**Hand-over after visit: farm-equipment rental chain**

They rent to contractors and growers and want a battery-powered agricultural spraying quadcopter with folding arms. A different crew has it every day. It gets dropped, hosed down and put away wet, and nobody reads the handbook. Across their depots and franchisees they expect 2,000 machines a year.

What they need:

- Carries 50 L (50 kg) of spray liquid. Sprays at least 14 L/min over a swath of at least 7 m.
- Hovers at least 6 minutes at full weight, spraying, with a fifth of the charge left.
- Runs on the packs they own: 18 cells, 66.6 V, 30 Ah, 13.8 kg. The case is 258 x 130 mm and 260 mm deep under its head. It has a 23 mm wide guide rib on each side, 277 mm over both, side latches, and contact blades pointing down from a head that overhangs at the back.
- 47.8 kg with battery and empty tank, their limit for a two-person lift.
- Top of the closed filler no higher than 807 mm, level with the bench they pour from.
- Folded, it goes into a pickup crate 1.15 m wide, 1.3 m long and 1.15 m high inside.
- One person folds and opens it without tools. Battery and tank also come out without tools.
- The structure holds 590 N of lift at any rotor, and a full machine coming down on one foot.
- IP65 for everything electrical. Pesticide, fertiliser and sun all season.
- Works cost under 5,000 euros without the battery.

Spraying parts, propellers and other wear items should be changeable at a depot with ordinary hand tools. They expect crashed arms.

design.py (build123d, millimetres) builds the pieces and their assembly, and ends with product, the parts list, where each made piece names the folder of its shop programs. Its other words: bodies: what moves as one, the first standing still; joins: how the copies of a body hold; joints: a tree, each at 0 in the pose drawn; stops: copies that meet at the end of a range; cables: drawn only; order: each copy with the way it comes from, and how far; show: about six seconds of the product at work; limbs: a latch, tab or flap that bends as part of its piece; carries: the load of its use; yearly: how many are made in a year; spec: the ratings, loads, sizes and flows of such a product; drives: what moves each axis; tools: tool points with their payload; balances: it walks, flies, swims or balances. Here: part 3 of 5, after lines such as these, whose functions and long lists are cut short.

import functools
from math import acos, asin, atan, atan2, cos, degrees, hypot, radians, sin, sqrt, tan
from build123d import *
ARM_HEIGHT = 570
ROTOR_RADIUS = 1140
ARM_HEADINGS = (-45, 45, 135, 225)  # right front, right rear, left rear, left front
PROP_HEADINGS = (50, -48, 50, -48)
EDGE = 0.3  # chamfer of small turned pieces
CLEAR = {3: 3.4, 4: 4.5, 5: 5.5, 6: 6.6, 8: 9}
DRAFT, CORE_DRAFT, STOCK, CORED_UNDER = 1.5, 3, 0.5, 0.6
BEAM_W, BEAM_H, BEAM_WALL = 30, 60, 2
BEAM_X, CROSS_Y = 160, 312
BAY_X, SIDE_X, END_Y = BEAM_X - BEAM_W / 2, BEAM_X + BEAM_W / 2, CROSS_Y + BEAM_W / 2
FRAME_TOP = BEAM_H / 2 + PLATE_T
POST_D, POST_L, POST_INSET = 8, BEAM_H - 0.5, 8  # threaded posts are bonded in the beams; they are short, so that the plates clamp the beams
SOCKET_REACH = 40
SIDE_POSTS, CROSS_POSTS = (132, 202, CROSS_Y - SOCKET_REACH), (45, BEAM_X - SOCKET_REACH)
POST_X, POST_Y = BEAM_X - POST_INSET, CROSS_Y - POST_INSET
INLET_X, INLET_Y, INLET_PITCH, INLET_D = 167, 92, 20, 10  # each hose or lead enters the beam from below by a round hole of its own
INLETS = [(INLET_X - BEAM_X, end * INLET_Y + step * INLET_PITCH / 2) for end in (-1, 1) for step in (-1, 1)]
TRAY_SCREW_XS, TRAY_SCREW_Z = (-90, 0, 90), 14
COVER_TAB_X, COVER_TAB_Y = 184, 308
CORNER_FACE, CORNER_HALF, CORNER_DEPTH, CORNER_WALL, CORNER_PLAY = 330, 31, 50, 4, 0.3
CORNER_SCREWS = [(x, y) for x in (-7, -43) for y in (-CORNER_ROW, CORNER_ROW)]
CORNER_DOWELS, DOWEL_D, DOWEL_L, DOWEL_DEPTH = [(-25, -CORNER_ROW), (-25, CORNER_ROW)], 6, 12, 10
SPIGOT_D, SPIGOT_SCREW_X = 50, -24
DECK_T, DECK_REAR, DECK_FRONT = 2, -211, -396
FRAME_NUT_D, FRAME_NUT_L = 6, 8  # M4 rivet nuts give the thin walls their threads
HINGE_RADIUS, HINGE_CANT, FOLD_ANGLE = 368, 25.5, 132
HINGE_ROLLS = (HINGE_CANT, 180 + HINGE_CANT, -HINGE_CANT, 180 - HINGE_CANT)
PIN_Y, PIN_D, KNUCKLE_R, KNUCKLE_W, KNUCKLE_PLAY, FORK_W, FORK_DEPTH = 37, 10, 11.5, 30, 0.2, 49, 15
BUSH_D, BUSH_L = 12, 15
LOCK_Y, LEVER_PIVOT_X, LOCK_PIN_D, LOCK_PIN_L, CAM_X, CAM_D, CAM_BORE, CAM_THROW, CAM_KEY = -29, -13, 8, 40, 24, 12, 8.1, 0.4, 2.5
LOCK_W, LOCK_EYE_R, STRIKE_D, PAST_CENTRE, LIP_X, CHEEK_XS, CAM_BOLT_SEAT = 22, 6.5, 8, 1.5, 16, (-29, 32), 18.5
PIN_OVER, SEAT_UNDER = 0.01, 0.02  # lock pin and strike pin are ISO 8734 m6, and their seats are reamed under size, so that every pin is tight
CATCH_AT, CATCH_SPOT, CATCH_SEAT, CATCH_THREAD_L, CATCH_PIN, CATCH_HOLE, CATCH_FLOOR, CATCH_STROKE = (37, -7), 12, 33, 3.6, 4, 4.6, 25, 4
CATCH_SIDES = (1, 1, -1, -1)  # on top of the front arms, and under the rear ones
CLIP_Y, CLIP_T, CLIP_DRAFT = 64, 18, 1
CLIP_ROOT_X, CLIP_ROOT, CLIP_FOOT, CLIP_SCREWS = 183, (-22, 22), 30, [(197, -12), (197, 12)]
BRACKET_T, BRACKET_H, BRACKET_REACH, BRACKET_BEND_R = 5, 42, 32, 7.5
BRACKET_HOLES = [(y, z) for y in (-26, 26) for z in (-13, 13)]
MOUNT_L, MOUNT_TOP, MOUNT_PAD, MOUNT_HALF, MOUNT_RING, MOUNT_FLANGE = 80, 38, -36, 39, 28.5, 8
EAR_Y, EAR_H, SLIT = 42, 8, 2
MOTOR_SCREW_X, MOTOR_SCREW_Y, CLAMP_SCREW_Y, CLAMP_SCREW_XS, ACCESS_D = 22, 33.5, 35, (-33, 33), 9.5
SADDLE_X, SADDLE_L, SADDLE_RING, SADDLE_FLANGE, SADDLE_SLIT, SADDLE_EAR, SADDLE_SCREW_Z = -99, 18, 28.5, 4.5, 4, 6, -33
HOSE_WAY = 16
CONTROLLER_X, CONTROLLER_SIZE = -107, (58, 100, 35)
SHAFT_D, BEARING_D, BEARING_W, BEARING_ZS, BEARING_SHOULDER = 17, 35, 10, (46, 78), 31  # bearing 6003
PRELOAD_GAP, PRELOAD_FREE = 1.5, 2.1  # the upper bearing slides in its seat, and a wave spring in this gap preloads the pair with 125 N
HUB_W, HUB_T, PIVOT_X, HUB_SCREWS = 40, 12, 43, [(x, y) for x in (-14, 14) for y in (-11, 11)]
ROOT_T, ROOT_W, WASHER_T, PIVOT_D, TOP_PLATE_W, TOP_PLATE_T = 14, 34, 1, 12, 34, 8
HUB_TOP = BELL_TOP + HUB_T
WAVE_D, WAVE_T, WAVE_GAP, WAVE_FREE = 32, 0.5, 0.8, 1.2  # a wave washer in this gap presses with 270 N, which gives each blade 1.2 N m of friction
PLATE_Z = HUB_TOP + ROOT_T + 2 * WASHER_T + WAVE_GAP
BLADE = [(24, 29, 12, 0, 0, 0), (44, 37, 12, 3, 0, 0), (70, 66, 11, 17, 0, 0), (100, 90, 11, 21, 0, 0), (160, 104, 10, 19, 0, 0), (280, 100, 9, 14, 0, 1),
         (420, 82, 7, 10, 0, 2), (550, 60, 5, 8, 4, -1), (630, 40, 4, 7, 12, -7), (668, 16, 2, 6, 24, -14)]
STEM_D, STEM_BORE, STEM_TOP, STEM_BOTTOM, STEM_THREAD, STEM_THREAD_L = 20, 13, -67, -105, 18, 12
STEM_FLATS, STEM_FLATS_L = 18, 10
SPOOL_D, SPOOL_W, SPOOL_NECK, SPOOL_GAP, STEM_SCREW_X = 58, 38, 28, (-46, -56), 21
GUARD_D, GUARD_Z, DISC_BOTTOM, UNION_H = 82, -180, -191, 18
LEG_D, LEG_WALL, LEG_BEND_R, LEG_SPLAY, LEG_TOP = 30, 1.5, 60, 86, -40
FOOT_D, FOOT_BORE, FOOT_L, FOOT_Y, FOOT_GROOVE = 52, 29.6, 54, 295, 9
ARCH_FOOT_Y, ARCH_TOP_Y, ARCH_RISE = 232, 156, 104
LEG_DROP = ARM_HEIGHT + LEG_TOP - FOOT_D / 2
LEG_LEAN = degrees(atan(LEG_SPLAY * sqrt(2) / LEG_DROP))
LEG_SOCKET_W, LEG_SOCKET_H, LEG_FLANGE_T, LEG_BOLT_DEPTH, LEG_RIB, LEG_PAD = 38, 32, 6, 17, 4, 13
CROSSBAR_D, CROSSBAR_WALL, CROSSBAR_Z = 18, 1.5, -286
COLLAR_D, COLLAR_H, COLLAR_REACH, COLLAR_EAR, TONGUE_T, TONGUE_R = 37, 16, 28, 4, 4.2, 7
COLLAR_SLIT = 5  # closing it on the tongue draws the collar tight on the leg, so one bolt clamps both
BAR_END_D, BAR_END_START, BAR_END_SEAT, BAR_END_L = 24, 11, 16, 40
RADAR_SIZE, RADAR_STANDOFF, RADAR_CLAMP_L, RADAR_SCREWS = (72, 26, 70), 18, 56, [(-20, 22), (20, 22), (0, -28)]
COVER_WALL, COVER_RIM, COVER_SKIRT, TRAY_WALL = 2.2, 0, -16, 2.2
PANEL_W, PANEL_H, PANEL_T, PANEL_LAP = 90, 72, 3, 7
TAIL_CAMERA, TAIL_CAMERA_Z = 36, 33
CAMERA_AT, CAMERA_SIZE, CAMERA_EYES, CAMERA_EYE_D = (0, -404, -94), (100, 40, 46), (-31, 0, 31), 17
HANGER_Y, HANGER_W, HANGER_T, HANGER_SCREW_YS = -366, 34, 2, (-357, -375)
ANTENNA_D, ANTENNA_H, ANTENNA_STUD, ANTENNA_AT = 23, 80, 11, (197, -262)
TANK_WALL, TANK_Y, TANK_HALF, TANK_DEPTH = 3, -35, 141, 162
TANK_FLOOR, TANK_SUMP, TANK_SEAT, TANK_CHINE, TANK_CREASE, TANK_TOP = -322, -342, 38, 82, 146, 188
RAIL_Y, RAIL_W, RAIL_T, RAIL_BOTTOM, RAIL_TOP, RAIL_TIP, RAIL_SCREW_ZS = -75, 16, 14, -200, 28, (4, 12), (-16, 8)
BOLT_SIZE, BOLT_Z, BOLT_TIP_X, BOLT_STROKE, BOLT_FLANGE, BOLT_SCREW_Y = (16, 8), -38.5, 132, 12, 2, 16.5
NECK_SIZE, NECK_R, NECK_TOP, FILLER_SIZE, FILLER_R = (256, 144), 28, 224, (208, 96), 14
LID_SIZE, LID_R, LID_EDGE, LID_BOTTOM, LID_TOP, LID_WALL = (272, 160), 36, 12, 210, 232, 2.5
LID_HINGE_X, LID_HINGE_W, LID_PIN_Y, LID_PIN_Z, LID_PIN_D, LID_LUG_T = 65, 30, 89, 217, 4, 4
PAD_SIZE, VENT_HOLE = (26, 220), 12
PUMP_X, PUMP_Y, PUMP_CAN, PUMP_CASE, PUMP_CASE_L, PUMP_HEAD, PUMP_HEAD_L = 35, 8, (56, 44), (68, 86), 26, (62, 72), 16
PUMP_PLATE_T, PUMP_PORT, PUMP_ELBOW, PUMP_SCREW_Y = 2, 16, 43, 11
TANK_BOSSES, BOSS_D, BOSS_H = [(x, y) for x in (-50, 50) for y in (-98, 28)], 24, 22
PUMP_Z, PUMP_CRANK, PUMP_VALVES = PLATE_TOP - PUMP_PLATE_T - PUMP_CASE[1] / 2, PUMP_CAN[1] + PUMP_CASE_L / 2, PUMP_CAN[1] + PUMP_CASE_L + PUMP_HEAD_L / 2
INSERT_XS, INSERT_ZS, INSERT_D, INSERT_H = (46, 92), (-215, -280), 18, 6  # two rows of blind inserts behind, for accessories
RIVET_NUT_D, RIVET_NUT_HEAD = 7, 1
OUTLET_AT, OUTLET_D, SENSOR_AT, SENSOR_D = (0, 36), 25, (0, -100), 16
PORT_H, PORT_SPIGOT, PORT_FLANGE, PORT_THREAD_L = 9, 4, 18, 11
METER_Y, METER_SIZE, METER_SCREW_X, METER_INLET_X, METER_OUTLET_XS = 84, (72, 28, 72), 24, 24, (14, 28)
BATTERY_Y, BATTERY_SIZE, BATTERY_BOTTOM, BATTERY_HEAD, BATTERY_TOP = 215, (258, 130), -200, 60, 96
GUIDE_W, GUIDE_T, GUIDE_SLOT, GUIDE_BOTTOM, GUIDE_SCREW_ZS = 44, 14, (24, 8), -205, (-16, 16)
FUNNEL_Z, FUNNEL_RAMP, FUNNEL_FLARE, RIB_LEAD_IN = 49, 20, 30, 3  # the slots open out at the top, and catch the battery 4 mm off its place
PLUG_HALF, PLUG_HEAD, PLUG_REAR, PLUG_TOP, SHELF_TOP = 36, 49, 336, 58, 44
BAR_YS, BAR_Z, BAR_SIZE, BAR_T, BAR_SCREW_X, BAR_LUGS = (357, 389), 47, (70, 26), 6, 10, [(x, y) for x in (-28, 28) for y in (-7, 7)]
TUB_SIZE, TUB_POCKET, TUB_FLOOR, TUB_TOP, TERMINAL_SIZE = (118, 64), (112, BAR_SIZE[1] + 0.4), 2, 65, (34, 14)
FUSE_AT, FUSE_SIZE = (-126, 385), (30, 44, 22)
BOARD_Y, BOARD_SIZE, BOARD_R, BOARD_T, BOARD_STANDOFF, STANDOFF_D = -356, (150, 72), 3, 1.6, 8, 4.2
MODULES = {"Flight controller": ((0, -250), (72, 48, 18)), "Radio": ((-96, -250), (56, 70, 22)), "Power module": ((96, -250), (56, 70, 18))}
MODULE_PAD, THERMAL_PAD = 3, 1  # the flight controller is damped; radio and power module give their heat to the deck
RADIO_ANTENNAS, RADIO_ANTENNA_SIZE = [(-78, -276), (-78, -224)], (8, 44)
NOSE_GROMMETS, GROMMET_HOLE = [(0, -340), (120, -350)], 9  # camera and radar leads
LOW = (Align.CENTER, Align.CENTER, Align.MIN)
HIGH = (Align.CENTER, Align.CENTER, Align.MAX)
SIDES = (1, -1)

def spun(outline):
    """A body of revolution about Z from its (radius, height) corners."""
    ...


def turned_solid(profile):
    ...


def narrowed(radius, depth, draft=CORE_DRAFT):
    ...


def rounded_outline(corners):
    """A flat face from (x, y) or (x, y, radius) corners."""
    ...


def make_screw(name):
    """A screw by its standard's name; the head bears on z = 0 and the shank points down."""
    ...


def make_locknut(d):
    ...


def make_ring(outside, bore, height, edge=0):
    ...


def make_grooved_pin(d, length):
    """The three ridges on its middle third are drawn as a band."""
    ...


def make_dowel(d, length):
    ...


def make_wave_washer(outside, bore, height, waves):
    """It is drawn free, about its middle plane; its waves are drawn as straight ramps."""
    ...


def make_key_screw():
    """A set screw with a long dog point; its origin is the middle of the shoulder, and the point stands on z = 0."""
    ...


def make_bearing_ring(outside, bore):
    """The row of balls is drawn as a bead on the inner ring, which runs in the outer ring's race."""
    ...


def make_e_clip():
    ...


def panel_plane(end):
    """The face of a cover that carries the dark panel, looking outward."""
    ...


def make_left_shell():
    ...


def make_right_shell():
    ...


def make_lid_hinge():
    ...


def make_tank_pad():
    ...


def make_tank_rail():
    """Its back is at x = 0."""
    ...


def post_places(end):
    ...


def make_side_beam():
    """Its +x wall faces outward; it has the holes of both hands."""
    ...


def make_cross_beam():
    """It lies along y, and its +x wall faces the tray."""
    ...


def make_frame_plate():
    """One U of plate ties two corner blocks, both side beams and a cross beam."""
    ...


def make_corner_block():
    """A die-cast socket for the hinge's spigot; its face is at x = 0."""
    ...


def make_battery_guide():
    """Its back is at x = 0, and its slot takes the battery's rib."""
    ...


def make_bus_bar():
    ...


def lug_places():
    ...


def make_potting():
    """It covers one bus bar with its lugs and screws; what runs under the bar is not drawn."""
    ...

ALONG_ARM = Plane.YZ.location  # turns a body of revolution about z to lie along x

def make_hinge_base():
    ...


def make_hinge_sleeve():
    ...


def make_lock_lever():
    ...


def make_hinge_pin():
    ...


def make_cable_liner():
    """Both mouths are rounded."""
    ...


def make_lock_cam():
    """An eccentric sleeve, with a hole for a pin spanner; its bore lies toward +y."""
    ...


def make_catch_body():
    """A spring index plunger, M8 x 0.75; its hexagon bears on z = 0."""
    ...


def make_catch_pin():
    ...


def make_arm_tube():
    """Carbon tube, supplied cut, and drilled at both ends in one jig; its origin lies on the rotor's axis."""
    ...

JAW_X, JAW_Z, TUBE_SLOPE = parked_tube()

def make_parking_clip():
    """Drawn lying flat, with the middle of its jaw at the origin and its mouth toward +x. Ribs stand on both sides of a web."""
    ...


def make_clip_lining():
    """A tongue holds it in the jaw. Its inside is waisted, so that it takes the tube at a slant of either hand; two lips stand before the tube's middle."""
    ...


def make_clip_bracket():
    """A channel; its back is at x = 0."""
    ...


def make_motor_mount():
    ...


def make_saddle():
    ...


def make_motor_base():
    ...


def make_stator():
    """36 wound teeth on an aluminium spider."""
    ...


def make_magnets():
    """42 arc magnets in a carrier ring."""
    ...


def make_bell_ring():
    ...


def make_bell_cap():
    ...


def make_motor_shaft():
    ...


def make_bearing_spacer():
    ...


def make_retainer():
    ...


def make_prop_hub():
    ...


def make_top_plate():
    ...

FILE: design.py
PIVOT_SLEEVE = (PIVOT_D - 0.05, 8.2, PLATE_Z - HUB_TOP)


def make_pivot_sleeve():
    return make_ring(*PIVOT_SLEEVE, EDGE)


def blade_section(station, chord, thickness, pitch, sweep, droop):
    """An aerofoil with its leading edge toward +y; toward the root it fills out to the shank."""
    foil = min(max((station - BLADE[0][0]) / 70, 0), 1)
    nose, tail, camber = 0.5 - 0.1 * foil, -0.5 - 0.1 * foil, 0.03 * foil * chord
    edge = thickness * (0.35 - 0.27 * foil)
    place = lambda y, z: Vector(station, y * cos(radians(pitch)) - z * sin(radians(pitch)) - sweep, y * sin(radians(pitch)) + z * cos(radians(pitch)) + droop)
    skins = [Edge.make_bezier(place(nose * chord, side * edge), place((nose - 0.15) * chord, side * (0.8 * thickness - 0.7 * edge) + 1.3 * camber),
                              place((tail + 0.4) * chord, side * (0.53 * thickness + 0.04 * edge) + 1.3 * camber), place(tail * chord, side * 0.7 * edge)) for side in SIDES]
    return Face(Wire([skins[0], Edge.make_line(skins[0] @ 1, skins[1] @ 1), skins[1], Edge.make_line(skins[1] @ 0, skins[0] @ 0)]))


@functools.cache
def make_ccw_blade():
    """It turns counter-clockwise, seen from above; its origin is the middle of its pivot."""
    with BuildPart() as blade:
        with BuildSketch():
            Circle(ROOT_W / 2)
            Rectangle(32, ROOT_W, align=(Align.MIN, Align.CENTER))
            Circle(PIVOT_D / 2, mode=Mode.SUBTRACT)
        extrude(amount=ROOT_T / 2, both=True)
        loft([blade_section(*row) for row in BLADE])
    return blade.part


def make_cw_blade():
    return mirror(make_ccw_blade(), Plane.XZ)


def make_controller():
    """A potted speed controller with fins on top and a lamp bar toward the body; its underside is at z = 0."""
    length, width, height = CONTROLLER_SIZE
    with BuildPart() as box:
        Box(length, width, height, align=LOW)
        chamfer(box.edges().filter_by(Axis.Z), 7)
        chamfer(box.edges().group_by(Axis.Z)[-1], 4)
        with Locations([(0, y, height) for y in range(-28, 29, 8)]):
            Box(length, 4, 8, mode=Mode.SUBTRACT)
        with Locations((-length / 2, 0, 8)):
            Box(3, 64, 6)
        with Locations([(SADDLE_X - CONTROLLER_X, side * MOTOR_SCREW_Y, 0) for side in SIDES]):
            Cylinder(2.5, 10, align=LOW, mode=Mode.SUBTRACT)
    return box.part

SPOOL = [(SPOOL_D / 2, MOUNT_PAD), (SPOOL_D / 2, SPOOL_GAP[0]), (SPOOL_NECK / 2, SPOOL_GAP[0]), (SPOOL_NECK / 2, SPOOL_GAP[1]), (SPOOL_D / 2, SPOOL_GAP[1]), (SPOOL_D / 2, STEM_TOP + 0.5), (SPOOL_D / 2 - 0.5, STEM_TOP)]


def make_stem_mount():
    with BuildPart() as spool:
        add(turned_solid(SPOOL))
        Box(SPOOL_D + 2, SPOOL_W, -3 * STEM_TOP, mode=Mode.INTERSECT)
        Cylinder(7, -2 * STEM_TOP, align=HIGH, mode=Mode.SUBTRACT)
        with Locations((0, 0, STEM_TOP)):
            Cylinder(STEM_THREAD / 2, STEM_THREAD_L + 2, align=LOW, mode=Mode.SUBTRACT)
            Cylinder(STEM_THREAD / 2 - 0.5, STEM_THREAD_L + 6, align=LOW, mode=Mode.SUBTRACT)
        with Locations([(side * STEM_SCREW_X, 0, SPOOL_GAP[0] - 1) for side in SIDES]):
            Cylinder(CLEAR[4] / 2, 20, align=LOW, mode=Mode.SUBTRACT)
            Cylinder(4, 30, align=HIGH, mode=Mode.SUBTRACT)
    return spool.part


STEM_HALF, STEM_ROOT = (STEM_TOP - STEM_BOTTOM) / 2, STEM_THREAD / 2 - 0.8
STEM_FLATS_Z = 2 + STEM_FLATS_L / 2 - STEM_HALF
STEM_END = [(r, STEM_HALF + z) for r, z in ((STEM_D / 2, 0), (STEM_ROOT, 0), (STEM_ROOT, 2), (STEM_THREAD / 2, 2), (STEM_THREAD / 2, STEM_THREAD_L - 0.8), (STEM_ROOT, STEM_THREAD_L), (STEM_BORE / 2, STEM_THREAD_L))]


def make_stem():
    """A tube with an M18 x 1 thread at each end and two spanner flats; the atomizer's hose and lead run inside."""
    with BuildPart() as stem:
        add(spun(STEM_END + [(r, -z) for r, z in STEM_END[::-1]]))
        with Locations([(0, side * (STEM_FLATS + STEM_D) / 2, STEM_FLATS_Z) for side in SIDES]):
            Box(STEM_D, STEM_D, STEM_FLATS_L, mode=Mode.SUBTRACT)
    return stem.part


def make_atomizer_nut():
    """The atomizer's own union nut: it draws the housing onto the stem, while hose and lead stand still."""
    top, r = STEM_BOTTOM, STEM_THREAD / 2
    with BuildPart() as nut:
        add(spun([(r, top), (12, top), (20, top - UNION_H), (11, top - UNION_H), (11, top - 14), (r, top - 14)]))
        Box(2 * GUARD_D, 32, -2 * GUARD_Z, mode=Mode.INTERSECT)
    return nut.part


def make_atomizer():
    """Motor housing and guard; liquid runs down its fixed hollow shaft."""
    top, guard = STEM_BOTTOM, GUARD_D / 2
    with BuildPart() as body:
        add(spun([(10.9, top - 14), (10.9, top - UNION_H), (20, top - UNION_H), (22.5, top - 19), (22.5, top - 23), (19.5, top - 24), (19.5, GUARD_Z + 18), (32, GUARD_Z + 12), (guard - 2, GUARD_Z + 9), (guard, GUARD_Z + 5),
                  (guard - 1, GUARD_Z), (16.5, GUARD_Z), (16.5, top - 32), (4, top - 32), (4, GUARD_Z - 2), (1.5, GUARD_Z - 2), (1.5, top - 20), (STEM_THREAD / 2, top - 14)]))
        with Locations((29, 0, GUARD_Z + 11)):
            Cylinder(4.5, 9, align=LOW)
    return body.part


def make_atomizer_disc():
    """The motor's bell and the grooved disc."""
    with BuildPart() as disc:
        add(spun([(4.03, STEM_BOTTOM - 32.1), (16, STEM_BOTTOM - 32.1), (16, GUARD_Z - 1), (35, GUARD_Z - 1), (34, GUARD_Z - 5), (29, DISC_BOTTOM + 1), (22, DISC_BOTTOM), (0, DISC_BOTTOM), (0, GUARD_Z - 4), (4.03, GUARD_Z - 4)]))
        with Locations((0, 0, GUARD_Z - 3)):
            with PolarLocations(21, 12):
                Box(35, 1.5, 2, mode=Mode.SUBTRACT)
    return disc.part


# ---------------------------------------------------------------- Landing gear
SKID_SLOPE = hypot(LEG_SPLAY, LEG_DROP)
SKID_PATH = [(-CROSS_Y, 0), (-CROSS_Y - LEG_SPLAY, -SKID_SLOPE), (-ARCH_FOOT_Y, -SKID_SLOPE), (-ARCH_TOP_Y, ARCH_RISE - SKID_SLOPE)]
SKID_PATH += [(-along, up) for along, up in SKID_PATH[::-1]]


def make_skid():
    """Two legs, two feet and an arch in one plane; x runs along the frame."""
    with BuildPart() as skid:
        with BuildLine() as line:
            FilletPolyline(*SKID_PATH, radius=LEG_BEND_R)
        with BuildSketch(Plane(SKID_PATH[0], z_dir=Vector(SKID_PATH[1]) - Vector(SKID_PATH[0]))):
            Circle(LEG_D / 2)
            Circle(LEG_D / 2 - LEG_WALL, mode=Mode.SUBTRACT)
        sweep(path=line.wire())
        for end in SIDES:
            add(Cylinder(CLEAR[5] / 2, 2 * LEG_D, mode=Mode.PRIVATE).moved(skid_place(1).inverse() * leg_bolt_place(1, end)), mode=Mode.SUBTRACT)
    return skid.part


def skid_place(side):
    return Plane((side * BEAM_X, 0, LEG_TOP), x_dir=(0, side, 0), z_dir=(side * LEG_DROP, 0, LEG_SPLAY)).location


def leg_way(side, end):
    return Vector(side * LEG_SPLAY, end * LEG_SPLAY, -LEG_DROP).normalized()


def leg_point(side, end, z):
    return Vector(side * BEAM_X, end * CROSS_Y, LEG_TOP) + Vector(side * LEG_SPLAY, end * LEG_SPLAY, -LEG_DROP) * ((LEG_TOP - z) / LEG_DROP)


def leg_flange_place(side, end):
    """The underside of the frame's corner; the leg leans toward +x."""
    return Location((side * BEAM_X, end * CROSS_Y, -FRAME_TOP), (0, 0, degrees(atan2(end, side))))


def leg_socket_place(side, end):
    return leg_flange_place(side, end) * LEG_BORE


def leg_bolt_place(side, end):
    return Plane(leg_point(side, end, LEG_TOP - LEG_BOLT_DEPTH), z_dir=(-end, side, 0)).location


LEG_BORE = Location((0, 0, LEG_TOP + FRAME_TOP), (0, -LEG_LEAN, 0))
SOCKET_SCREWS = [(-(SOCKET_REACH + POST_INSET) / sqrt(2), side * (SOCKET_REACH - POST_INSET) / sqrt(2)) for side in SIDES]
LEG_FLANGE = Plane(LEG_BORE.inverse())
LEG_BOLT_Z = -LEG_BOLT_DEPTH / cos(radians(LEG_LEAN))
LEG_CORE = [(LEG_D / 2 - 0.15, -LEG_SOCKET_H), (narrowed(LEG_D / 2 - 0.15, LEG_SOCKET_H, DRAFT), -0.3), (LEG_D / 2 - 2, -0.3), (narrowed(LEG_D / 2 - 2, LEG_SOCKET_H), LEG_SOCKET_H)]


@functools.cache
def leg_socket_casting():
    """A cup with two pads for its bolt, and a ribbed flange that lies against the frame; it is drawn along the leg."""
    r, top = LEG_SOCKET_W / 2, Plane.XY.offset(LEG_SOCKET_W / 2)
    (x, y, z), depth = LEG_FLANGE.from_local_coords(SOCKET_SCREWS[1]), r + LEG_SOCKET_H
    with BuildPart() as socket:
        with BuildSketch(top):
            add(rounded_outline([(x - 10, y - 11, 8), (0, -r), (0, r), (x - 10, 11 - y, 8)]))
        extrude(amount=-depth, taper=DRAFT)
        split(bisect_by=LEG_FLANGE.offset(-LEG_FLANGE_T))
        with BuildSketch(top):
            Circle(r + 0.5)
            RectangleRounded(LEG_PAD, LEG_SOCKET_W + 2 * STOCK + 1.6, 2)
        extrude(amount=-depth, taper=1)
        for z_at, reach, width in ((top.origin.Z, 10 - x - 2, LEG_RIB + 1), (-LEG_SOCKET_H + 4, r - 2, LEG_RIB - 1.5)):
            with BuildSketch(Plane.XY.offset(z_at)):
                Rectangle(reach, width, align=(Align.MAX, Align.CENTER))
        loft()
        split(bisect_by=LEG_FLANGE, keep=Keep.BOTTOM)
        add(turned_solid(LEG_CORE), mode=Mode.SUBTRACT)
    return socket.part


def make_leg_socket():
    """The leg's end stands on a shoulder at z = 0."""
    with BuildPart() as socket:
        add(leg_socket_casting())
        Cylinder(LEG_D / 2 + 0.1, LEG_SOCKET_H, align=HIGH, mode=Mode.SUBTRACT)
        with Locations([(0, side * (LEG_SOCKET_W / 2 + 2), LEG_BOLT_Z + 7) for side in SIDES]):
            Box(2 * LEG_PAD, 4, LEG_SOCKET_H, align=HIGH, mode=Mode.SUBTRACT)
        with Locations((0, 0, LEG_BOLT_Z)):
            Cylinder(CLEAR[5] / 2, 2 * LEG_SOCKET_W, rotation=(90, 0, 0), mode=Mode.SUBTRACT)
        with Locations([LEG_FLANGE.location * Pos(at) for at in SOCKET_SCREWS]):
            Cylinder(CLEAR[5] / 2, 4 * LEG_FLANGE_T, mode=Mode.SUBTRACT)
    return socket.part


def make_foot():
    r, half = FOOT_D / 2, FOOT_L / 2
    end = [(r, FOOT_GROOVE - 3), (r - 3, FOOT_GROOVE - 1), (r - 3, FOOT_GROOVE + 1), (r, FOOT_GROOVE + 3), (r, half - 4), (r - 4, half), (FOOT_BORE / 2, half)]
    return spun(end + [(x, -z) for x, z in end[::-1]])


def collar_section():
    ear = COLLAR_SLIT / 2 + COLLAR_EAR
    with BuildSketch() as section:
        Circle(COLLAR_D / 2)
        add(rounded_outline([(0, -ear), (COLLAR_REACH + 7, -ear, 1), (COLLAR_REACH + 7, ear, 1), (0, ear)]))
        fillet(section.vertices().sort_by_distance((COLLAR_D / 2, 0, 0))[:2], 4.5)
        Circle(LEG_D / 2, mode=Mode.SUBTRACT)
        Rectangle(60, COLLAR_SLIT, align=(Align.MIN, Align.CENTER), mode=Mode.SUBTRACT)
    return section.face()


def make_leg_collar():
    with BuildPart() as collar:
        extrude(collar_section(), amount=COLLAR_H / 2, both=True)
        with Locations((COLLAR_REACH, 0, 0)):
            Cylinder(CLEAR[5] / 2, 30, rotation=(90, 0, 0), mode=Mode.SUBTRACT)
    return collar.part


def collar_place(side, end):
    """Its ears point along the crossbar, toward the middle."""
    up, across = -leg_way(side, end), Vector(-side, 0, 0)
    return Plane(leg_point(side, end, CROSSBAR_Z), x_dir=across - up * across.dot(up), z_dir=up).location


def bar_end_place(side, end):
    collar = collar_place(side, end)
    return Plane((collar * Pos(COLLAR_REACH, 0, 0)).position, x_dir=collar.y_axis.direction, z_dir=(-side, 0, 0)).location


CROSSBAR_AT = bar_end_place(1, 1).position
CROSSBAR_L = round(2 * (CROSSBAR_AT.X - BAR_END_SEAT) - 1)


BAR_END = [(TONGUE_R - 1, -TONGUE_R), (TONGUE_R, 1 - TONGUE_R), (TONGUE_R, BAR_END_START), (BAR_END_D / 2, BAR_END_START), (BAR_END_D / 2, BAR_END_L - 1), (BAR_END_D / 2 - 1, BAR_END_L)]


def make_bar_end():
    """A cup for the crossbar, with a tongue whose eye is at the origin."""
    with BuildPart() as end:
        add(turned_solid(BAR_END))
        with Locations((0, 0, BAR_END_SEAT)):
            Cylinder(CROSSBAR_D / 2 + 0.05, BAR_END_L, align=LOW, mode=Mode.SUBTRACT)
        with Locations([(side * (TONGUE_T / 2 + 5), 0, BAR_END_START) for side in SIDES]):
            Box(10, 20, 30, align=HIGH, mode=Mode.SUBTRACT)
        Cylinder(CLEAR[5] / 2, 30, rotation=(0, 90, 0), mode=Mode.SUBTRACT)
    return end.part


def make_crossbar():
    return Part() + Pos(0, 0, -CROSSBAR_L / 2) * make_ring(CROSSBAR_D, CROSSBAR_D - 2 * CROSSBAR_WALL, CROSSBAR_L)


def radar_clamp_section():
    """(y, z): a ring on the crossbar, and an upright face for the radar."""
    with BuildSketch() as section:
        Circle(CROSSBAR_D / 2 + 3.5)
        add(rounded_outline([(-RADAR_STANDOFF, -36, 1), (4 - RADAR_STANDOFF, -36, 1), (4 - RADAR_STANDOFF, -4, 1), (-8, -4), (-8, 4), (4 - RADAR_STANDOFF, 4, 1), (4 - RADAR_STANDOFF, 29, 1), (-RADAR_STANDOFF, 29, 1)]))
        add(rounded_outline([(8, -5), (24, -5, 1), (24, 6, 1), (8, 6)]))
        Circle(CROSSBAR_D / 2, mode=Mode.SUBTRACT)
    return section.face()


RADAR_CLAMP_SCREWS = [(side * 16, 18) for side in SIDES]


def make_radar_clamp():
    with BuildPart() as clamp:
        with BuildSketch(Plane.YZ):
            add(radar_clamp_section())
        extrude(amount=RADAR_CLAMP_L / 2, both=True)
        Box(RADAR_CLAMP_L, 30, SLIT, align=(Align.CENTER, Align.MIN, Align.CENTER), mode=Mode.SUBTRACT)
        with Locations([(x, -RADAR_STANDOFF, z) for x, z in RADAR_SCREWS]):
            Cylinder(CLEAR[4] / 2, 8, rotation=(90, 0, 0), mode=Mode.SUBTRACT)
        with Locations(RADAR_CLAMP_SCREWS):
            Cylinder(CLEAR[4] / 2, 8, align=HIGH, mode=Mode.SUBTRACT)
            Cylinder(2, 8, align=LOW, mode=Mode.SUBTRACT)
    return clamp.part


# ---------------------------------------------------------------- Bought units
def make_radar():
    """Its back is at y = 0."""
    with BuildPart() as radar:
        with Locations((0, 0, -4)):
            Box(*RADAR_SIZE, align=(Align.CENTER, Align.MAX, Align.CENTER))
        fillet(radar.edges().filter_by(Axis.Y), 4)
        chamfer(radar.edges().group_by(Axis.Y)[0], 1.5)
        with Locations([(x, 0, z) for x, z in RADAR_SCREWS]):
            Cylinder(2, 16, rotation=(90, 0, 0), mode=Mode.SUBTRACT)
    return radar.part


def make_camera():
    """A lens between two lamps, with a boss behind for the hanger."""
    width, depth, height = CAMERA_SIZE
    with BuildPart() as camera:
        with BuildSketch(Plane.XZ):
            SlotOverall(width, height)
        extrude(amount=depth / 2, both=True)
        fillet(camera.edges().filter_by(Plane.XZ), 9)
        with Locations((0, depth / 2 - 2, 0)):
            Box(HANGER_W - 2 * HANGER_T, HANGER_Y - CAMERA_AT[1] - depth / 2 + 10, 16, align=(Align.CENTER, Align.MIN, Align.CENTER))
        with Locations((0, HANGER_Y - CAMERA_AT[1], 0)):
            Cylinder(2, HANGER_W, rotation=(0, 90, 0), mode=Mode.SUBTRACT)
        with Locations([(x, -depth / 2, 0) for x in CAMERA_EYES]):
            Cylinder(CAMERA_EYE_D / 2, 4, rotation=(90, 0, 0), mode=Mode.SUBTRACT)
    return camera.part


def make_camera_glass():
    return spun([(0, 0), (CAMERA_EYE_D / 2 - 0.05, 0), (CAMERA_EYE_D / 2 - 0.05, 2), (5, 3.5), (0, 4)])


def make_tail_camera():
    """Its flange lies behind the panel, whose back is at z = 0."""
    with BuildPart() as camera:
        with BuildSketch():
            RectangleRounded(TAIL_CAMERA, TAIL_CAMERA, 6)
        extrude(amount=PANEL_T + 3)
        with BuildSketch():
            RectangleRounded(TAIL_CAMERA + 10, TAIL_CAMERA + 10, 6)
        extrude(amount=-20)
        with Locations((0, 0, PANEL_T + 3)):
            Cylinder(9, 3, mode=Mode.SUBTRACT)
    return camera.part


def make_antenna():
    return spun([(0, -ANTENNA_STUD), (2.5, -ANTENNA_STUD), (2.5, 0), (13.5, 0), (13.5, 36), (ANTENNA_D / 2, 39), (ANTENNA_D / 2, ANTENNA_H - 1.5), (ANTENNA_D / 2 - 1.5, ANTENNA_H), (0, ANTENNA_H)])


def make_module(name):
    """A cased module, with a row of keyed sockets toward the hub board."""
    width, depth, height = MODULES[name][1]
    with BuildPart() as module:
        Box(width, depth, height, align=LOW)
        fillet(module.edges().filter_by(Axis.Z), 4)
        chamfer(module.edges().group_by(Axis.Z)[-1], 1)
        with Locations([(x, -depth / 2, height / 2) for x in range(-(width // 32) * 12, width // 32 * 12 + 1, 12)]):
            Box(9, 6, 7, mode=Mode.SUBTRACT)
    return module.part


def make_radio_antenna():
    d, height = RADIO_ANTENNA_SIZE
    return turned_solid([(d / 2, 0), (d / 2, height - 1), (d / 2 - 1, height)])


BOLT_PLACE = Pos(0, 0, BOLT_Z + BEAM_H / 2)


def make_tank_latch():
    """A flanged housing; its origin lies in the middle of the side beam's underside."""
    width, height = BOLT_SIZE
    with BuildPart() as latch:
        Box(BEAM_W - 2, 2 * BOLT_SCREW_Y + 11, BOLT_FLANGE, align=HIGH)
        Box(BEAM_W - 2, width + 6, 15, align=HIGH)
        with Locations(BOLT_PLACE):
            Box(BEAM_W, width + 0.2, height + 0.2, mode=Mode.SUBTRACT)
            Box(BOLT_STROKE + 3, width + 2.2, height + 0.2, mode=Mode.SUBTRACT)
        with Locations([(0, end * BOLT_SCREW_Y) for end in SIDES]):
            Cylinder(CLEAR[4] / 2, 10, mode=Mode.SUBTRACT)
    return latch.part


def make_tank_bolt():
    """Its tip is bevelled on top, so that the tank pushes it back on its way down; its knob stands outward."""
    (width, height), tip, heel = BOLT_SIZE, BOLT_TIP_X - BEAM_X, BEAM_W / 2 + 1
    with BuildPart() as bolt:
        with BuildSketch(Plane(BOLT_PLACE * Plane.XZ.location)):
            add(rounded_outline([(tip, -height / 2), (heel, -height / 2), (heel, height / 2), (tip + 7, height / 2), (tip, 1 - height / 2)]))
        extrude(amount=width / 2, both=True)
        with Locations(BOLT_PLACE * Pos(-BOLT_STROKE / 2, 0)):
            Box(3, width + 2, height)
        add(BOLT_PLACE * ALONG_ARM * turned_solid([(3, heel), (3, heel + 6), (8, heel + 9), (8, heel + 13), (6, heel + 15)]))
    return bolt.part


def make_module_pad():
    with BuildPart() as pad:
        Box(36, 44, MODULE_PAD, align=LOW)
    return pad.part


def make_thermal_pad():
    with BuildPart() as pad:
        Box(50, 64, THERMAL_PAD, align=LOW)
    return pad.part


def make_fuse_block():
    with BuildPart() as block:
        Box(*FUSE_SIZE, align=LOW)
        fillet(block.edges().filter_by(Axis.Z), 3)
        chamfer(block.edges().group_by(Axis.Z)[-1], 1)
    return block.part


POLE_XS, BLADE_PITCH, CONTACT_Y = (-20, 20), 12, 318  # the battery has two contact blades for each pole
BLADE_XS = [x + side * BLADE_PITCH / 2 for x in POLE_XS for side in SIDES]


def make_battery():
    """A ribbed case with a guide rib on each side; its head rests on the guides and carries the plug, the latches and the handle."""
    (width, depth), rib = BATTERY_SIZE, BAY_X - GUIDE_T + GUIDE_SLOT[1] - 0.5
    with BuildPart() as pack:
        with Locations((0, BATTERY_Y, BATTERY_BOTTOM)):
            Box(width, depth, BATTERY_HEAD - BATTERY_BOTTOM, align=LOW)
            fillet(pack.edges().filter_by(Axis.Z), 5)
        for z, lead_in in ((BATTERY_BOTTOM, RIB_LEAD_IN), (BATTERY_BOTTOM + 2 * RIB_LEAD_IN, 0), (BATTERY_HEAD, 0)):
            with BuildSketch(Plane((0, BATTERY_Y, z))):
                Rectangle(2 * (rib - lead_in), GUIDE_SLOT[0] - 1 - 2 * lead_in)
        loft(ruled=True)
        with Locations([(x, BATTERY_Y + depth / 2, BATTERY_BOTTOM) for x in range(-112, 113, 16)]):
            Box(7, 7, BATTERY_HEAD - BATTERY_BOTTOM, align=LOW, mode=Mode.SUBTRACT)
        with BuildSketch(Plane.XY.offset(BATTERY_HEAD)):
            with Locations((0, BATTERY_Y)):
                RectangleRounded(2 * BAY_X - 4, depth + 2, 12)
            with Locations((0, PLUG_REAR - 40)):
                RectangleRounded(2 * PLUG_HEAD, 80, 12)
        extrude(amount=BATTERY_TOP - BATTERY_HEAD - 6)
        chamfer(pack.edges().group_by(Axis.Z)[-1], 4)
        with BuildSketch(Plane.XZ.offset(-BATTERY_Y)):
            add(rounded_outline([(-105, BATTERY_TOP - 8), (105, BATTERY_TOP - 8), (90, BATTERY_TOP + 16, 8), (-90, BATTERY_TOP + 16, 8)]))
            add(rounded_outline([(-70, BATTERY_TOP - 6), (70, BATTERY_TOP - 6), (62, BATTERY_TOP + 8, 4), (-62, BATTERY_TOP + 8, 4)]), mode=Mode.SUBTRACT)
        extrude(amount=12, both=True)
        with Locations([(side * 122, BATTERY_Y, BATTERY_TOP - 7) for side in SIDES]):
            Box(24, 44, 12, align=LOW)
        with Locations([(x, CONTACT_Y, BATTERY_HEAD) for x in BLADE_XS]):
            Box(3, 24, 16, align=HIGH)
    return pack.part


def make_socket_contact(pole):
    """A copper fork for two blades of the battery, and the 15 x 5 strip that leads from it to a terminal with two M6 threads; pole 0 is plus."""
    x, y, floor = POLE_XS[pole], BAR_YS[pole], FRAME_TOP + 2
    lane = 1.35 * x
    with BuildPart() as contact:
        with Locations((x, CONTACT_Y, floor)):
            Box(BLADE_PITCH + 10, 28, PLUG_TOP - floor - 2, align=LOW)
        with Locations((lane, CONTACT_Y, floor)):
            Box(15, y - CONTACT_Y + 7, 5, align=(Align.CENTER, Align.MIN, Align.MIN))
        with Locations((lane / 2, y, floor)):
            Box(abs(lane), TERMINAL_SIZE[1], 5, align=LOW)
        with BuildSketch(Plane((0, y, floor))):
            SlotOverall(*TERMINAL_SIZE)
        extrude(amount=BAR_Z - floor)
        with Locations([(side * BAR_SCREW_X, y, floor) for side in SIDES]):
            Cylinder(3, BAR_Z - floor, align=LOW, mode=Mode.SUBTRACT)
        with Locations([(at, CONTACT_Y, BATTERY_HEAD) for at in BLADE_XS]):
            Box(3, 25, 18, align=HIGH, mode=Mode.SUBTRACT)
    return contact.part


def make_socket_seal():
    """The battery's head squeezes it by a fifth, all round the blades."""
    with BuildPart() as seal:
        with BuildSketch(Plane((0, CONTACT_Y - 1, PLUG_TOP))):
            RectangleRounded(2 * PLUG_HALF - 2, 36, 5)
            offset(amount=-2.5, mode=Mode.SUBTRACT)
        extrude(amount=1.25 * (BATTERY_HEAD - PLUG_TOP))
    return seal.part


def make_battery_socket():
    """The insulator round both contacts, with a shelf for the bus bars' tub."""
    with BuildPart() as socket:
        with Locations((0, END_Y - BEAM_W, FRAME_TOP)):
            Box(2 * PLUG_HALF, PLUG_REAR - END_Y + BEAM_W, PLUG_TOP - FRAME_TOP, align=(Align.CENTER, Align.MIN, Align.MIN))
            Box(2 * CROSS_POSTS[0] + 16, BEAM_W - 10, 4, align=(Align.CENTER, Align.MIN, Align.MIN))
            Box(2 * PLUG_HALF, BAR_YS[1] + 11 - END_Y + BEAM_W, SHELF_TOP - FRAME_TOP, align=(Align.CENTER, Align.MIN, Align.MIN))
        with Locations([(x, CONTACT_Y, BATTERY_HEAD) for x in BLADE_XS]):
            Box(3, 25, 18, align=HIGH, mode=Mode.SUBTRACT)
        with Locations([(side * CROSS_POSTS[0], POST_Y, FRAME_TOP) for side in SIDES]):
            Cylinder(CLEAR[5] / 2, 10, mode=Mode.SUBTRACT)
        with Locations([(side * BAR_SCREW_X, y, SHELF_TOP) for side in SIDES for y in BAR_YS]):
            Cylinder(3, SHELF_TOP - FRAME_TOP - 2, align=HIGH, mode=Mode.SUBTRACT)
        add([make_socket_contact(pole) for pole in (0, 1)], mode=Mode.SUBTRACT)
    return socket.part


def make_lug():
    """A crimped ring lug whose barrel points along +x."""
    with BuildPart() as lug:
        with BuildSketch():
            with Locations((5, 0)):
                SlotCenterToCenter(10, 11)
            Circle(2.65, mode=Mode.SUBTRACT)
        extrude(amount=2)
        with BuildSketch(Plane.YZ.offset(12)):
            with Locations((0, 4.5)):
                Circle(4.5)
        extrude(amount=14)
    return lug.part


def make_pump():
    """Ribbed motor can, eight-sided crankcase and domed diaphragm head along +x, with two elbow ports toward +y; it can be screwed on either way up."""
    (can_d, can_l), top, face = PUMP_CAN, PUMP_CASE[1] / 2, PUMP_VALVES + PUMP_HEAD_L / 2
    r = can_d / 2
    with BuildPart() as pump:
        add(ALONG_ARM * spun([(0, 0), (r - 3, 0), (r, 3), *((r - sunk, x + step) for x in (10, 18, 26) for sunk, step in ((0, 0), (2, 0), (2, 3), (0, 3))), (r, can_l), (0, can_l)]))
        with BuildSketch(Plane.YZ.offset(can_l)) as case:
            Rectangle(*PUMP_CASE)
            chamfer(case.vertices(), 18)
            fillet(case.vertices(), 8)
        extrude(amount=PUMP_CASE_L)
        with BuildSketch(Plane.YZ.offset(can_l + PUMP_CASE_L)):
            RectangleRounded(*PUMP_HEAD, 22)
        extrude(amount=PUMP_HEAD_L, taper=3)
        fillet(pump.edges().group_by(Axis.X)[-1], 3)
        add(ALONG_ARM * turned_solid([(19, face), (16, face + 4), (9, face + 6)]))
        with Locations(Plane.YZ.offset(face)):  # the head's screws
            with GridLocations(36, 44, 2, 2):
                Cylinder(3.2, 5)
        for side in SIDES:
            add(Location((PUMP_VALVES, 0, side * PUMP_PORT), (-90, 0, 0)) * turned_solid([(7, 0), (7, PUMP_ELBOW + 5), (5, PUMP_ELBOW + 7)]))
            with Locations((PUMP_VALVES, PUMP_ELBOW, side * PUMP_PORT)):
                Cylinder(6, 16, rotation=(0, -90, 0), align=LOW)
        add(ALONG_ARM * spun([(0, 3.2), (4.04, 3.2), (4.04, 6), (24, 6), (24, 40), (4.04, 40), (4.04, 50), (12, 50), (12, 66), (0, 66)]), mode=Mode.SUBTRACT)
        with Locations((PUMP_CRANK, 0, 0)):  # the crankcase breathes and drains here
            Cylinder(1.5, 2 * top, mode=Mode.SUBTRACT)
        with Locations([(PUMP_CRANK, y * PUMP_SCREW_Y, z * top) for y in SIDES for z in SIDES]):
            Cylinder(2, 20, mode=Mode.SUBTRACT)
    return pump.part


def make_pump_rotor():
    with BuildPart() as rotor:
        add(ALONG_ARM * spun([(0, 3.5), (4, 3.5), (4, 6.1), (23, 6.1), (23, 39.9), (4, 39.9), (4, 62), (0, 62)]))
        with Locations((PUMP_CRANK, 0, 1.5)):
            Cylinder(9, 10, rotation=(0, 90, 0))
    return rotor.part


METER_INLET_Z = -PUMP_CASE[1] / 2 - PUMP_PORT


def make_flow_meter():
    """Two channels, each with an inlet in front and two outlets behind; its top is at z = 0."""
    with BuildPart() as meter:
        Box(*METER_SIZE, align=HIGH)
        fillet(meter.edges().filter_by(Axis.Y), 6)
        with Locations([(side * METER_INLET_X, -16, METER_INLET_Z) for side in SIDES]):
            Cylinder(6, 8, rotation=(90, 0, 0))
        with Locations([(side * x, 16, -20) for side in SIDES for x in METER_OUTLET_XS]):
            Cylinder(5, 12, rotation=(90, 0, 0))
        with Locations([(side * METER_SCREW_X, 0) for side in SIDES]):
            Cylinder(2, 10, align=HIGH, mode=Mode.SUBTRACT)
    return meter.part


def make_outlet():
    """A screw-in fitting with a mesh strainer, which comes out with it, and a swivel tee below; it seats on z = 0."""
    port = PUMP_Z + PUMP_PORT - TANK_SUMP + PORT_H
    with BuildPart() as outlet:
        add(turned_solid([(10, 48), (OUTLET_D / 2 - 1.5, 46), (OUTLET_D / 2 - 1.5, PORT_THREAD_L), (OUTLET_D / 2, PORT_THREAD_L), (OUTLET_D / 2, 0), (18, 0), (18, -10), (10, -12), (10, port - 9)]))
        with Locations((0, 0, port)):
            Cylinder(6, 56, rotation=(0, 90, 0))
    return outlet.part


def make_level_sensor():
    return turned_solid([(3, 68), (4, 67), (4, PORT_THREAD_L + 4), (SENSOR_D / 2, PORT_THREAD_L), (SENSOR_D / 2, 0), (11, 0), (11, -9), (4, -12), (4, -18)])


def make_port(d):
    """A threaded spin-weld fitting; its flange lies under z = 0, and its spigot fills the hole in the wall."""
    return spun([(d / 2, -PORT_H), (d / 2 + 6, -PORT_H), (d / 2 + 6, -3), ((d + PORT_FLANGE) / 2, -3), ((d + PORT_FLANGE) / 2, 0), ((d + PORT_SPIGOT) / 2, 0), ((d + PORT_SPIGOT) / 2, TANK_WALL), (d / 2, TANK_WALL)])


def make_weld_boss(d, height, screw):
    """A blind spin-weld boss with a moulded-in thread; it stands on z = 0."""
    return spun([(0, 0), (d / 2, 0), (d / 2, height / 4), (0.35 * d, height), (screw / 2, height), (screw / 2, 1), (0, 1)])


def make_strainer():
    """A mesh basket that hangs in the filler; the underside of its rim is at z = 0."""
    with BuildPart() as basket:
        with BuildSketch():
            RectangleRounded(FILLER_SIZE[0] + 12, FILLER_SIZE[1] + 12, 18)
        extrude(amount=1.2)
        with BuildSketch():
            RectangleRounded(FILLER_SIZE[0] - 1, FILLER_SIZE[1] - 1, 14)
        extrude(amount=-70, taper=5)
        with BuildSketch(Plane.XY.offset(1.2)):
            RectangleRounded(FILLER_SIZE[0] - 3, FILLER_SIZE[1] - 3, 13)
        extrude(amount=-70, taper=5, mode=Mode.SUBTRACT)
    return basket.part


def make_vent():
    return spun([(0, -LID_WALL - 2), (VENT_HOLE / 2 - 0.5, -LID_WALL - 2), (VENT_HOLE / 2 + 0.7, -LID_WALL), (VENT_HOLE / 2, -LID_WALL), (VENT_HOLE / 2, 0), (9, 0), (8, 1), (0, 1.2)])


def make_rivet_nut():
    """It sits in the neck, above the liquid, and is closed at its end; its head lies under z = 0."""
    return spun([(2.5, -RIVET_NUT_HEAD), (5.5, -RIVET_NUT_HEAD), (5.5, 0), (RIVET_NUT_D / 2, 0), (RIVET_NUT_D / 2, 15), (0, 15), (0, 13), (2.5, 13)])


def make_grommet():
    r = GROMMET_HOLE / 2
    return spun([(2.6, -1.5), (r + 1.5, -1.5), (r + 1.5, 0), (r, 0), (r, TRAY_WALL), (r + 0.8, TRAY_WALL), (r, TRAY_WALL + 1.5), (2.6, TRAY_WALL + 1.5)])


def make_inlet_grommet():
    """It lines a hose inlet of the side beam; its flange lies under z = 0."""
    r = INLET_D / 2
    return spun([(r - 0.8, -1.5), (r + 2, -1.5), (r + 2, 0), (r, 0), (r, BEAM_WALL), (r - 0.8, BEAM_WALL)])


# ---------------------------------------------------------------- Places
FRAME = Pos(0, 0, ARM_HEIGHT)
FLIP = Rot(180, 0, 0)
ARMS = [FRAME * Rot(0, 0, heading) for heading in ARM_HEADINGS]
UPRIGHT = [Rot(180 * (k % 2), 0, 0) for k in range(4)]  # the second and fourth joints are the others turned over
BLOCKS = [arm * Pos(CORNER_FACE, 0, 0) * turn for arm, turn in zip(ARMS, UPRIGHT)]
HINGES = [arm * Pos(HINGE_RADIUS, 0, 0) * Rot(roll, 0, 0) for arm, roll in zip(ARMS, HINGE_ROLLS)]
PINS = [hinge * Pos(0, PIN_Y, 0) * turn for hinge, turn in zip(HINGES, UPRIGHT)]
PIVOTS, CAMS = ([hinge * Pos(x, LOCK_Y, 0) for hinge in HINGES] for x in (LEVER_PIVOT_X, CAM_X))
CATCHES = [hinge * Pos(*CATCH_AT, 0) * Rot(90 - 90 * side, 0, 0) * Pos(0, 0, CATCH_SEAT) for hinge, side in zip(HINGES, CATCH_SIDES)]
PODS = [arm * Pos(ROTOR_RADIUS, 0, 0) for arm in ARMS]
ROTORS = [Pos(pod.position) * Rot(0, 0, heading) for pod, heading in zip(PODS, PROP_HEADINGS)]
BLADE_PIVOTS = [Rot(0, 0, turn) * Pos(PIVOT_X, 0, HUB_TOP) for turn in (0, 180)]
BLADE_SEATS = [pivot * Pos(0, 0, WASHER_T + ROOT_T / 2) for pivot in BLADE_PIVOTS]
CORNERS = [(1, -1), (1, 1), (-1, 1), (-1, -1)]
ENDS = (-1, 1)
SIDE_BEAMS = [FRAME * Rot(0, 0, turn) * Pos(BEAM_X, 0, 0) for turn in (0, 180)]
BRACKETS = [FRAME * Rot(0, 0, turn) * Pos(SIDE_X, 0, 0) for turn in (0, 180)]
CLIPS = [FRAME * Plane((0, -end * CLIP_Y, 0), x_dir=(side, 0, 0), z_dir=(0, side * end, 0)).location * Pos(JAW_X, JAW_Z) for side, end in CORNERS]  # front arms park above, rear arms below
TANK_LATCHES = [beam * Pos(0, 0, -BEAM_H / 2) for beam in SIDE_BEAMS]
TANK = FRAME * Pos(0, TANK_Y, 0)
PUMPS = [FRAME * Location((side * PUMP_X, PUMP_Y, PUMP_Z), (0, 0, -90)) * Rot(90 - 90 * side, 0, 0) for side in SIDES]
PANELS = [FRAME * panel_plane(end).location for end in ENDS]
RADAR = FRAME * Pos(0, -CROSSBAR_AT.Y, CROSSBAR_AT.Z)
DECK_TOP, TRAY_FLOOR = FRAME_TOP + DECK_T, TRAY_WALL - FRAME_TOP
LUGS = [FRAME * Pos(0, bar, 0) * lug for bar in BAR_YS for lug in lug_places()]
POSTS = [at for end in ENDS for at in post_places(end)]
ANTENNAS = [(side * ANTENNA_AT[0], ANTENNA_AT[1]) for side in SIDES]
MODULE_ZS = {name: DECK_TOP + (MODULE_PAD if name == "Flight controller" else THERMAL_PAD) for name in MODULES}


def each(places, *spots):
    return [place * spot for place in places for spot in spots]


def on_frame(points, z, flip=False):
    return [FRAME * Location((x, y, z), (180 * flip, 0, 0)) for x, y in points]


def head_up(at, way):
    """A screw that is driven against that way."""
    return Plane(at, z_dir=way).location


def under_leg(x, y):
    return (abs(x), abs(y)) in ((POST_X, SIDE_POSTS[-1]), (CROSS_POSTS[1], POST_Y))


def under_socket(x, y):
    return (abs(x), y) == (CROSS_POSTS[0], POST_Y)


TOP_SCREWS = [FRAME * Pos(x, y, DECK_TOP if y < DECK_REAR else FRAME_TOP) for x, y in POSTS if not under_socket(x, y)]
BOTTOM_SCREWS = [FRAME * Pos(x, y, -FRAME_TOP) * FLIP for x, y in POSTS if not under_leg(x, y)]
CORNER_TOPS = [block * Pos(x, y, 0) * turn * Pos(0, 0, FRAME_TOP) for block, turn in zip(BLOCKS, UPRIGHT) for x, y in CORNER_SCREWS]

CORNER_BOTTOMS = [top * Pos(0, 0, -2 * FRAME_TOP) * FLIP for top in CORNER_TOPS]
DOWELS = [block * Pos(x, y, 0) * turn * Pos(0, 0, z) for z in (-FRAME_TOP, FRAME_TOP - DOWEL_L) for block, turn in zip(BLOCKS, UPRIGHT) for x, y in CORNER_DOWELS]
FRAME_NUTS = [*each(BRACKETS, *(head_up((0, y, z), (1, 0, 0)) for y, z in BRACKET_HOLES)),
              *(FRAME * head_up((side * BAY_X, y, z), (-side, 0, 0)) for side in SIDES for y, zs in ((BATTERY_Y, GUIDE_SCREW_ZS), (RAIL_Y, RAIL_SCREW_ZS)) for z in zs),
              *each(TANK_LATCHES, *(Pos(0, end * BOLT_SCREW_Y, 0) * FLIP for end in ENDS)),
              *(FRAME * head_up((x, end * END_Y, TRAY_SCREW_Z), (0, end, 0)) for end in ENDS for x in TRAY_SCREW_XS),
              *on_frame([(side * COVER_TAB_X, end * COVER_TAB_Y) for end in ENDS for side in SIDES], FRAME_TOP)]
SCREWS = {
    "Top screw": "ISO7380 M5x12", "Bottom screw": "ISO7380 M5x12", "Corner top screw": "ISO7380 M5x12", "Corner bottom screw": "ISO7380 M5x12", "Socket screw": "ISO7380 M5x16",
    "Leg screw": "ISO7380 M5x16", "Spigot screw": "ISO7380 M6x14", "Bracket screw": "ISO7380 M4x12", "Clip screw": "ISO7380 M4x25", "Guide screw": "ISO10642 M4x12", "Tray screw": "ISO7380 M4x8",
    "Cover screw": "ISO7380 M4x8", "Leg bolt": "ISO4762 M5x45", "Collar bolt": "ISO4762 M5x20", "Radar screw": "ISO7380 M4x10", "Radar clamp screw": "ISO4762 M4x12", "Hanger screw": "ISO7380 M4x10",
    "Camera screw": "ISO7380 M4x10", "Board screw": "ISO7380 M3x6", "Bar screw": "ISO7380 M6x16", "Lug screw": "ISO7380 M5x8", "Tube screw": "ISO4026 M4x6", "Cam bolt": "ISO7380 M8x40",
    "Clamp screw": "ISO4762 M5x16", "Motor screw": "ISO4762 M5x16", "Controller screw": "ISO4762 M5x12", "Shell screw": "ISO4762 M4x10", "Stem screw": "ISO4762 M4x20", "Bell screw": "ISO10642 M3x8",
    "Shaft screw": "ISO7380 M8x16", "Hub screw": "ISO4762 M5x20", "Pivot screw": "ISO10642 M8x35", "Plate screw": "ISO7380 M5x10", "Pump screw": "ISO7380 M4x10",
    "Hinge screw": "ISO7380 M5x30", "Latch screw": "ISO7380 M5x20", "Rail screw": "ISO10642 M4x20", "Tank latch screw": "ISO7380 M4x8", "Saddle screw": "ISO4762 M4x16"}

if __name__ == "__main__":
    screw = {name: make_screw(standard) for name, standard in SCREWS.items()}
    side_beam, cross_beam, frame_plate, corner_block, post = make_side_beam(), make_cross_beam(), make_frame_plate(), make_corner_block(), make_ring(POST_D - 0.1, 5, POST_L)
    guide, clip_bracket, clip, rail, antenna, grommet = make_battery_guide(), make_clip_bracket(), make_parking_clip(), make_tank_rail(), make_antenna(), make_grommet()
    skid, leg_socket, foot, collar, bar_end, crossbar = make_skid(), make_leg_socket(), make_foot(), make_leg_collar(), make_bar_end(), make_crossbar()
    nut4, nut5, e_clip, glass, pad, bus_bar, lug = make_locknut(4), make_locknut(5), make_e_clip(), make_camera_glass(), make_module_pad(), make_bus_bar(), make_lug()
    base, sleeve, lever, hinge_pin, lock_pin, cam = make_hinge_base(), make_hinge_sleeve(), make_lock_lever(), make_hinge_pin(), make_dowel(LOCK_PIN_D + PIN_OVER, LOCK_PIN_L), make_lock_cam()
    bush, lining, catch_body, catch_pin, tube = make_ring(BUSH_D + 0.06, PIN_D + 0.04, BUSH_L), make_clip_lining(), make_catch_body(), make_catch_pin(), make_arm_tube()
    mount, saddle, controller, left_shell, right_shell = make_motor_mount(), make_saddle(), make_controller(), make_left_shell(), make_right_shell()
    motor_base, stator, magnets, bell_ring, bell_cap, shaft = make_motor_base(), make_stator(), make_magnets(), make_bell_ring(), make_bell_cap(), make_motor_shaft()
    outer_ring, inner_ring, spacer, retainer = make_bearing_ring(BEARING_D, 23.3), make_bearing_ring(22.8, SHAFT_D), make_bearing_spacer(), make_retainer()
    hub, top_plate, pivot_sleeve, blade_washer, cw_blade, ccw_blade = make_prop_hub(), make_top_plate(), make_pivot_sleeve(), make_ring(ROOT_W - 2, PIVOT_D + 0.2, WASHER_T), make_cw_blade(), make_ccw_blade()
    stem_mount, stem, atomizer, atomizer_nut, disc = make_stem_mount(), make_stem(), make_atomizer(), make_atomizer_nut(), make_atomizer_disc()
    pump, pump_rotor, rivet_nut, tank_boss, lid_hinge = make_pump(), make_pump_rotor(), make_rivet_nut(), make_weld_boss(BOSS_D, BOSS_H, 5), make_lid_hinge()
    lid_pin, tank_pad, inlet_grommet, standoff = make_grooved_pin(LID_PIN_D, 40), make_tank_pad(), make_inlet_grommet(), make_ring(STANDOFF_D, 3, DECK_T + BOARD_STANDOFF)
    frame_nut, stem_grommet, dowel, strike_pin = make_ring(FRAME_NUT_D, 4, FRAME_NUT_L), make_ring(HOSE_WAY + 0.2, STEM_BORE, 13), make_dowel(DOWEL_D, DOWEL_L), make_dowel(STRIKE_D + PIN_OVER, LOCK_W)
    wave_washer, bearing_spring = make_wave_washer(WAVE_D, 13, WAVE_FREE, 3), make_wave_washer(BEARING_D - 0.5, 30, PRELOAD_FREE, 4)
    liner, key_screw, tank_latch, tank_bolt, rear_insert = make_cable_liner(), make_key_screw(), make_tank_latch(), make_tank_bolt(), make_weld_boss(INSERT_D, INSERT_H, 5)
    potting, thermal_pad, radio_antenna = make_potting(), make_thermal_pad(), make_radio_antenna()
    assembly = Compound(children=[
        *[at * side_beam for at in SIDE_BEAMS],  # Side beam
        *[FRAME * Rot(0, 0, 90 * end) * Pos(CROSS_Y, 0, 0) * cross_beam for end in ENDS],  # Cross beam
        *[FRAME * Location((0, 0, z), (0, 0, turn)) * frame_plate for z in (-FRAME_TOP, BEAM_H / 2) for turn in (180, 0)],  # Frame plate
        *[at * corner_block for at in BLOCKS],  # Corner block
        *[at * post for at in on_frame(POSTS, -POST_L / 2)],  # Post
        *[at * dowel for at in DOWELS],  # Frame dowel
        *[at * screw["Top screw"] for at in TOP_SCREWS],  # Top screw
        *[at * screw["Bottom screw"] for at in BOTTOM_SCREWS],  # Bottom screw
        *[at * screw["Corner top screw"] for at in CORNER_TOPS],  # Corner top screw
        *[at * screw["Corner bottom screw"] for at in CORNER_BOTTOMS],  # Corner bottom screw
        *[at * screw["Spigot screw"] for at in each(ARMS, *(Pos(CORNER_FACE + SPIGOT_SCREW_X, 0, 0) * turn * Pos(0, 0, FRAME_TOP) for turn in UPRIGHT[:2]))],  # Spigot screw
        *[at * Pos(0, 0, -FRAME_NUT_L) * frame_nut for at in FRAME_NUTS],  # Frame nut
        *[at * tank_pad for at in each(SIDE_BEAMS, Pos(0, 0, BEAM_H / 2))],  # Tank pad
        *[FRAME * Location((side * BAY_X, RAIL_Y, 0), (0, 0, 90 - 90 * side)) * rail for side in SIDES],  # Tank rail
        *[FRAME * head_up((side * (BAY_X - RAIL_T), RAIL_Y, z), (-side, 0, 0)) * screw["Rail screw"] for side in SIDES for z in RAIL_SCREW_ZS],  # Rail screw
        *[at * tank_latch for at in TANK_LATCHES],  # Tank latch
        *[at * tank_bolt for at in TANK_LATCHES],  # Tank bolt
        *[at * screw["Tank latch screw"] for at in each(TANK_LATCHES, *(Pos(0, end * BOLT_SCREW_Y, -BOLT_FLANGE) * FLIP for end in ENDS))],  # Tank latch screw
        *[at * inlet_grommet for at in each(SIDE_BEAMS, *(Pos(x, y, -BEAM_H / 2) for x, y in INLETS))],  # Inlet grommet
        *[FRAME * Location((side * BAY_X, BATTERY_Y, 0), (0, 0, 90 - 90 * side)) * guide for side in SIDES],  # Battery guide
        *[FRAME * head_up((side * (BAY_X - GUIDE_T + GUIDE_SLOT[1]), BATTERY_Y, z), (-side, 0, 0)) * screw["Guide screw"] for side in SIDES for z in GUIDE_SCREW_ZS],  # Guide screw
        *[at * clip_bracket for at in BRACKETS],  # Clip bracket
        *[at * screw["Bracket screw"] for at in each(BRACKETS, *(head_up((BRACKET_T, y, z), (1, 0, 0)) for y, z in BRACKET_HOLES))],  # Bracket screw
        *[at * clip for at in CLIPS],  # Parking clip
        *[at * lining for at in CLIPS],  # Clip lining
        *[FRAME * head_up((side * x, -end * (CLIP_Y + CLIP_T / 2), z), (0, -end, 0)) * screw["Clip screw"] for side, end in CORNERS for x, z in CLIP_SCREWS],  # Clip screw
        *[FRAME * skid_place(side) * skid for side in SIDES],  # Skid
        *[FRAME * leg_socket_place(*corner) * leg_socket for corner in CORNERS],  # Leg socket
        *[FRAME * leg_flange_place(*corner) * Pos(x, y, -LEG_FLANGE_T) * FLIP * screw["Leg screw"] for corner in CORNERS for x, y in SOCKET_SCREWS],  # Leg screw
        *[FRAME * leg_bolt_place(*corner) * Pos(0, 0, LEG_SOCKET_W / 2) * screw["Leg bolt"] for corner in CORNERS],  # Leg bolt
        *[FRAME * leg_bolt_place(*corner) * FLIP * Pos(0, 0, LEG_SOCKET_W / 2) * nut5 for corner in CORNERS],  # Leg nut
        *[Location((side * (BEAM_X + LEG_SPLAY), end * FOOT_Y, FOOT_D / 2), (90, 0, 0)) * foot for side, end in CORNERS],  # Foot
        *[FRAME * collar_place(*corner) * collar for corner in CORNERS],  # Leg collar
        *[FRAME * bar_end_place(*corner) * bar_end for corner in CORNERS],  # Bar end
        *[FRAME * bar_end_place(*corner) * head_up((COLLAR_SLIT / 2 + COLLAR_EAR, 0, 0), (1, 0, 0)) * screw["Collar bolt"] for corner in CORNERS],  # Collar bolt
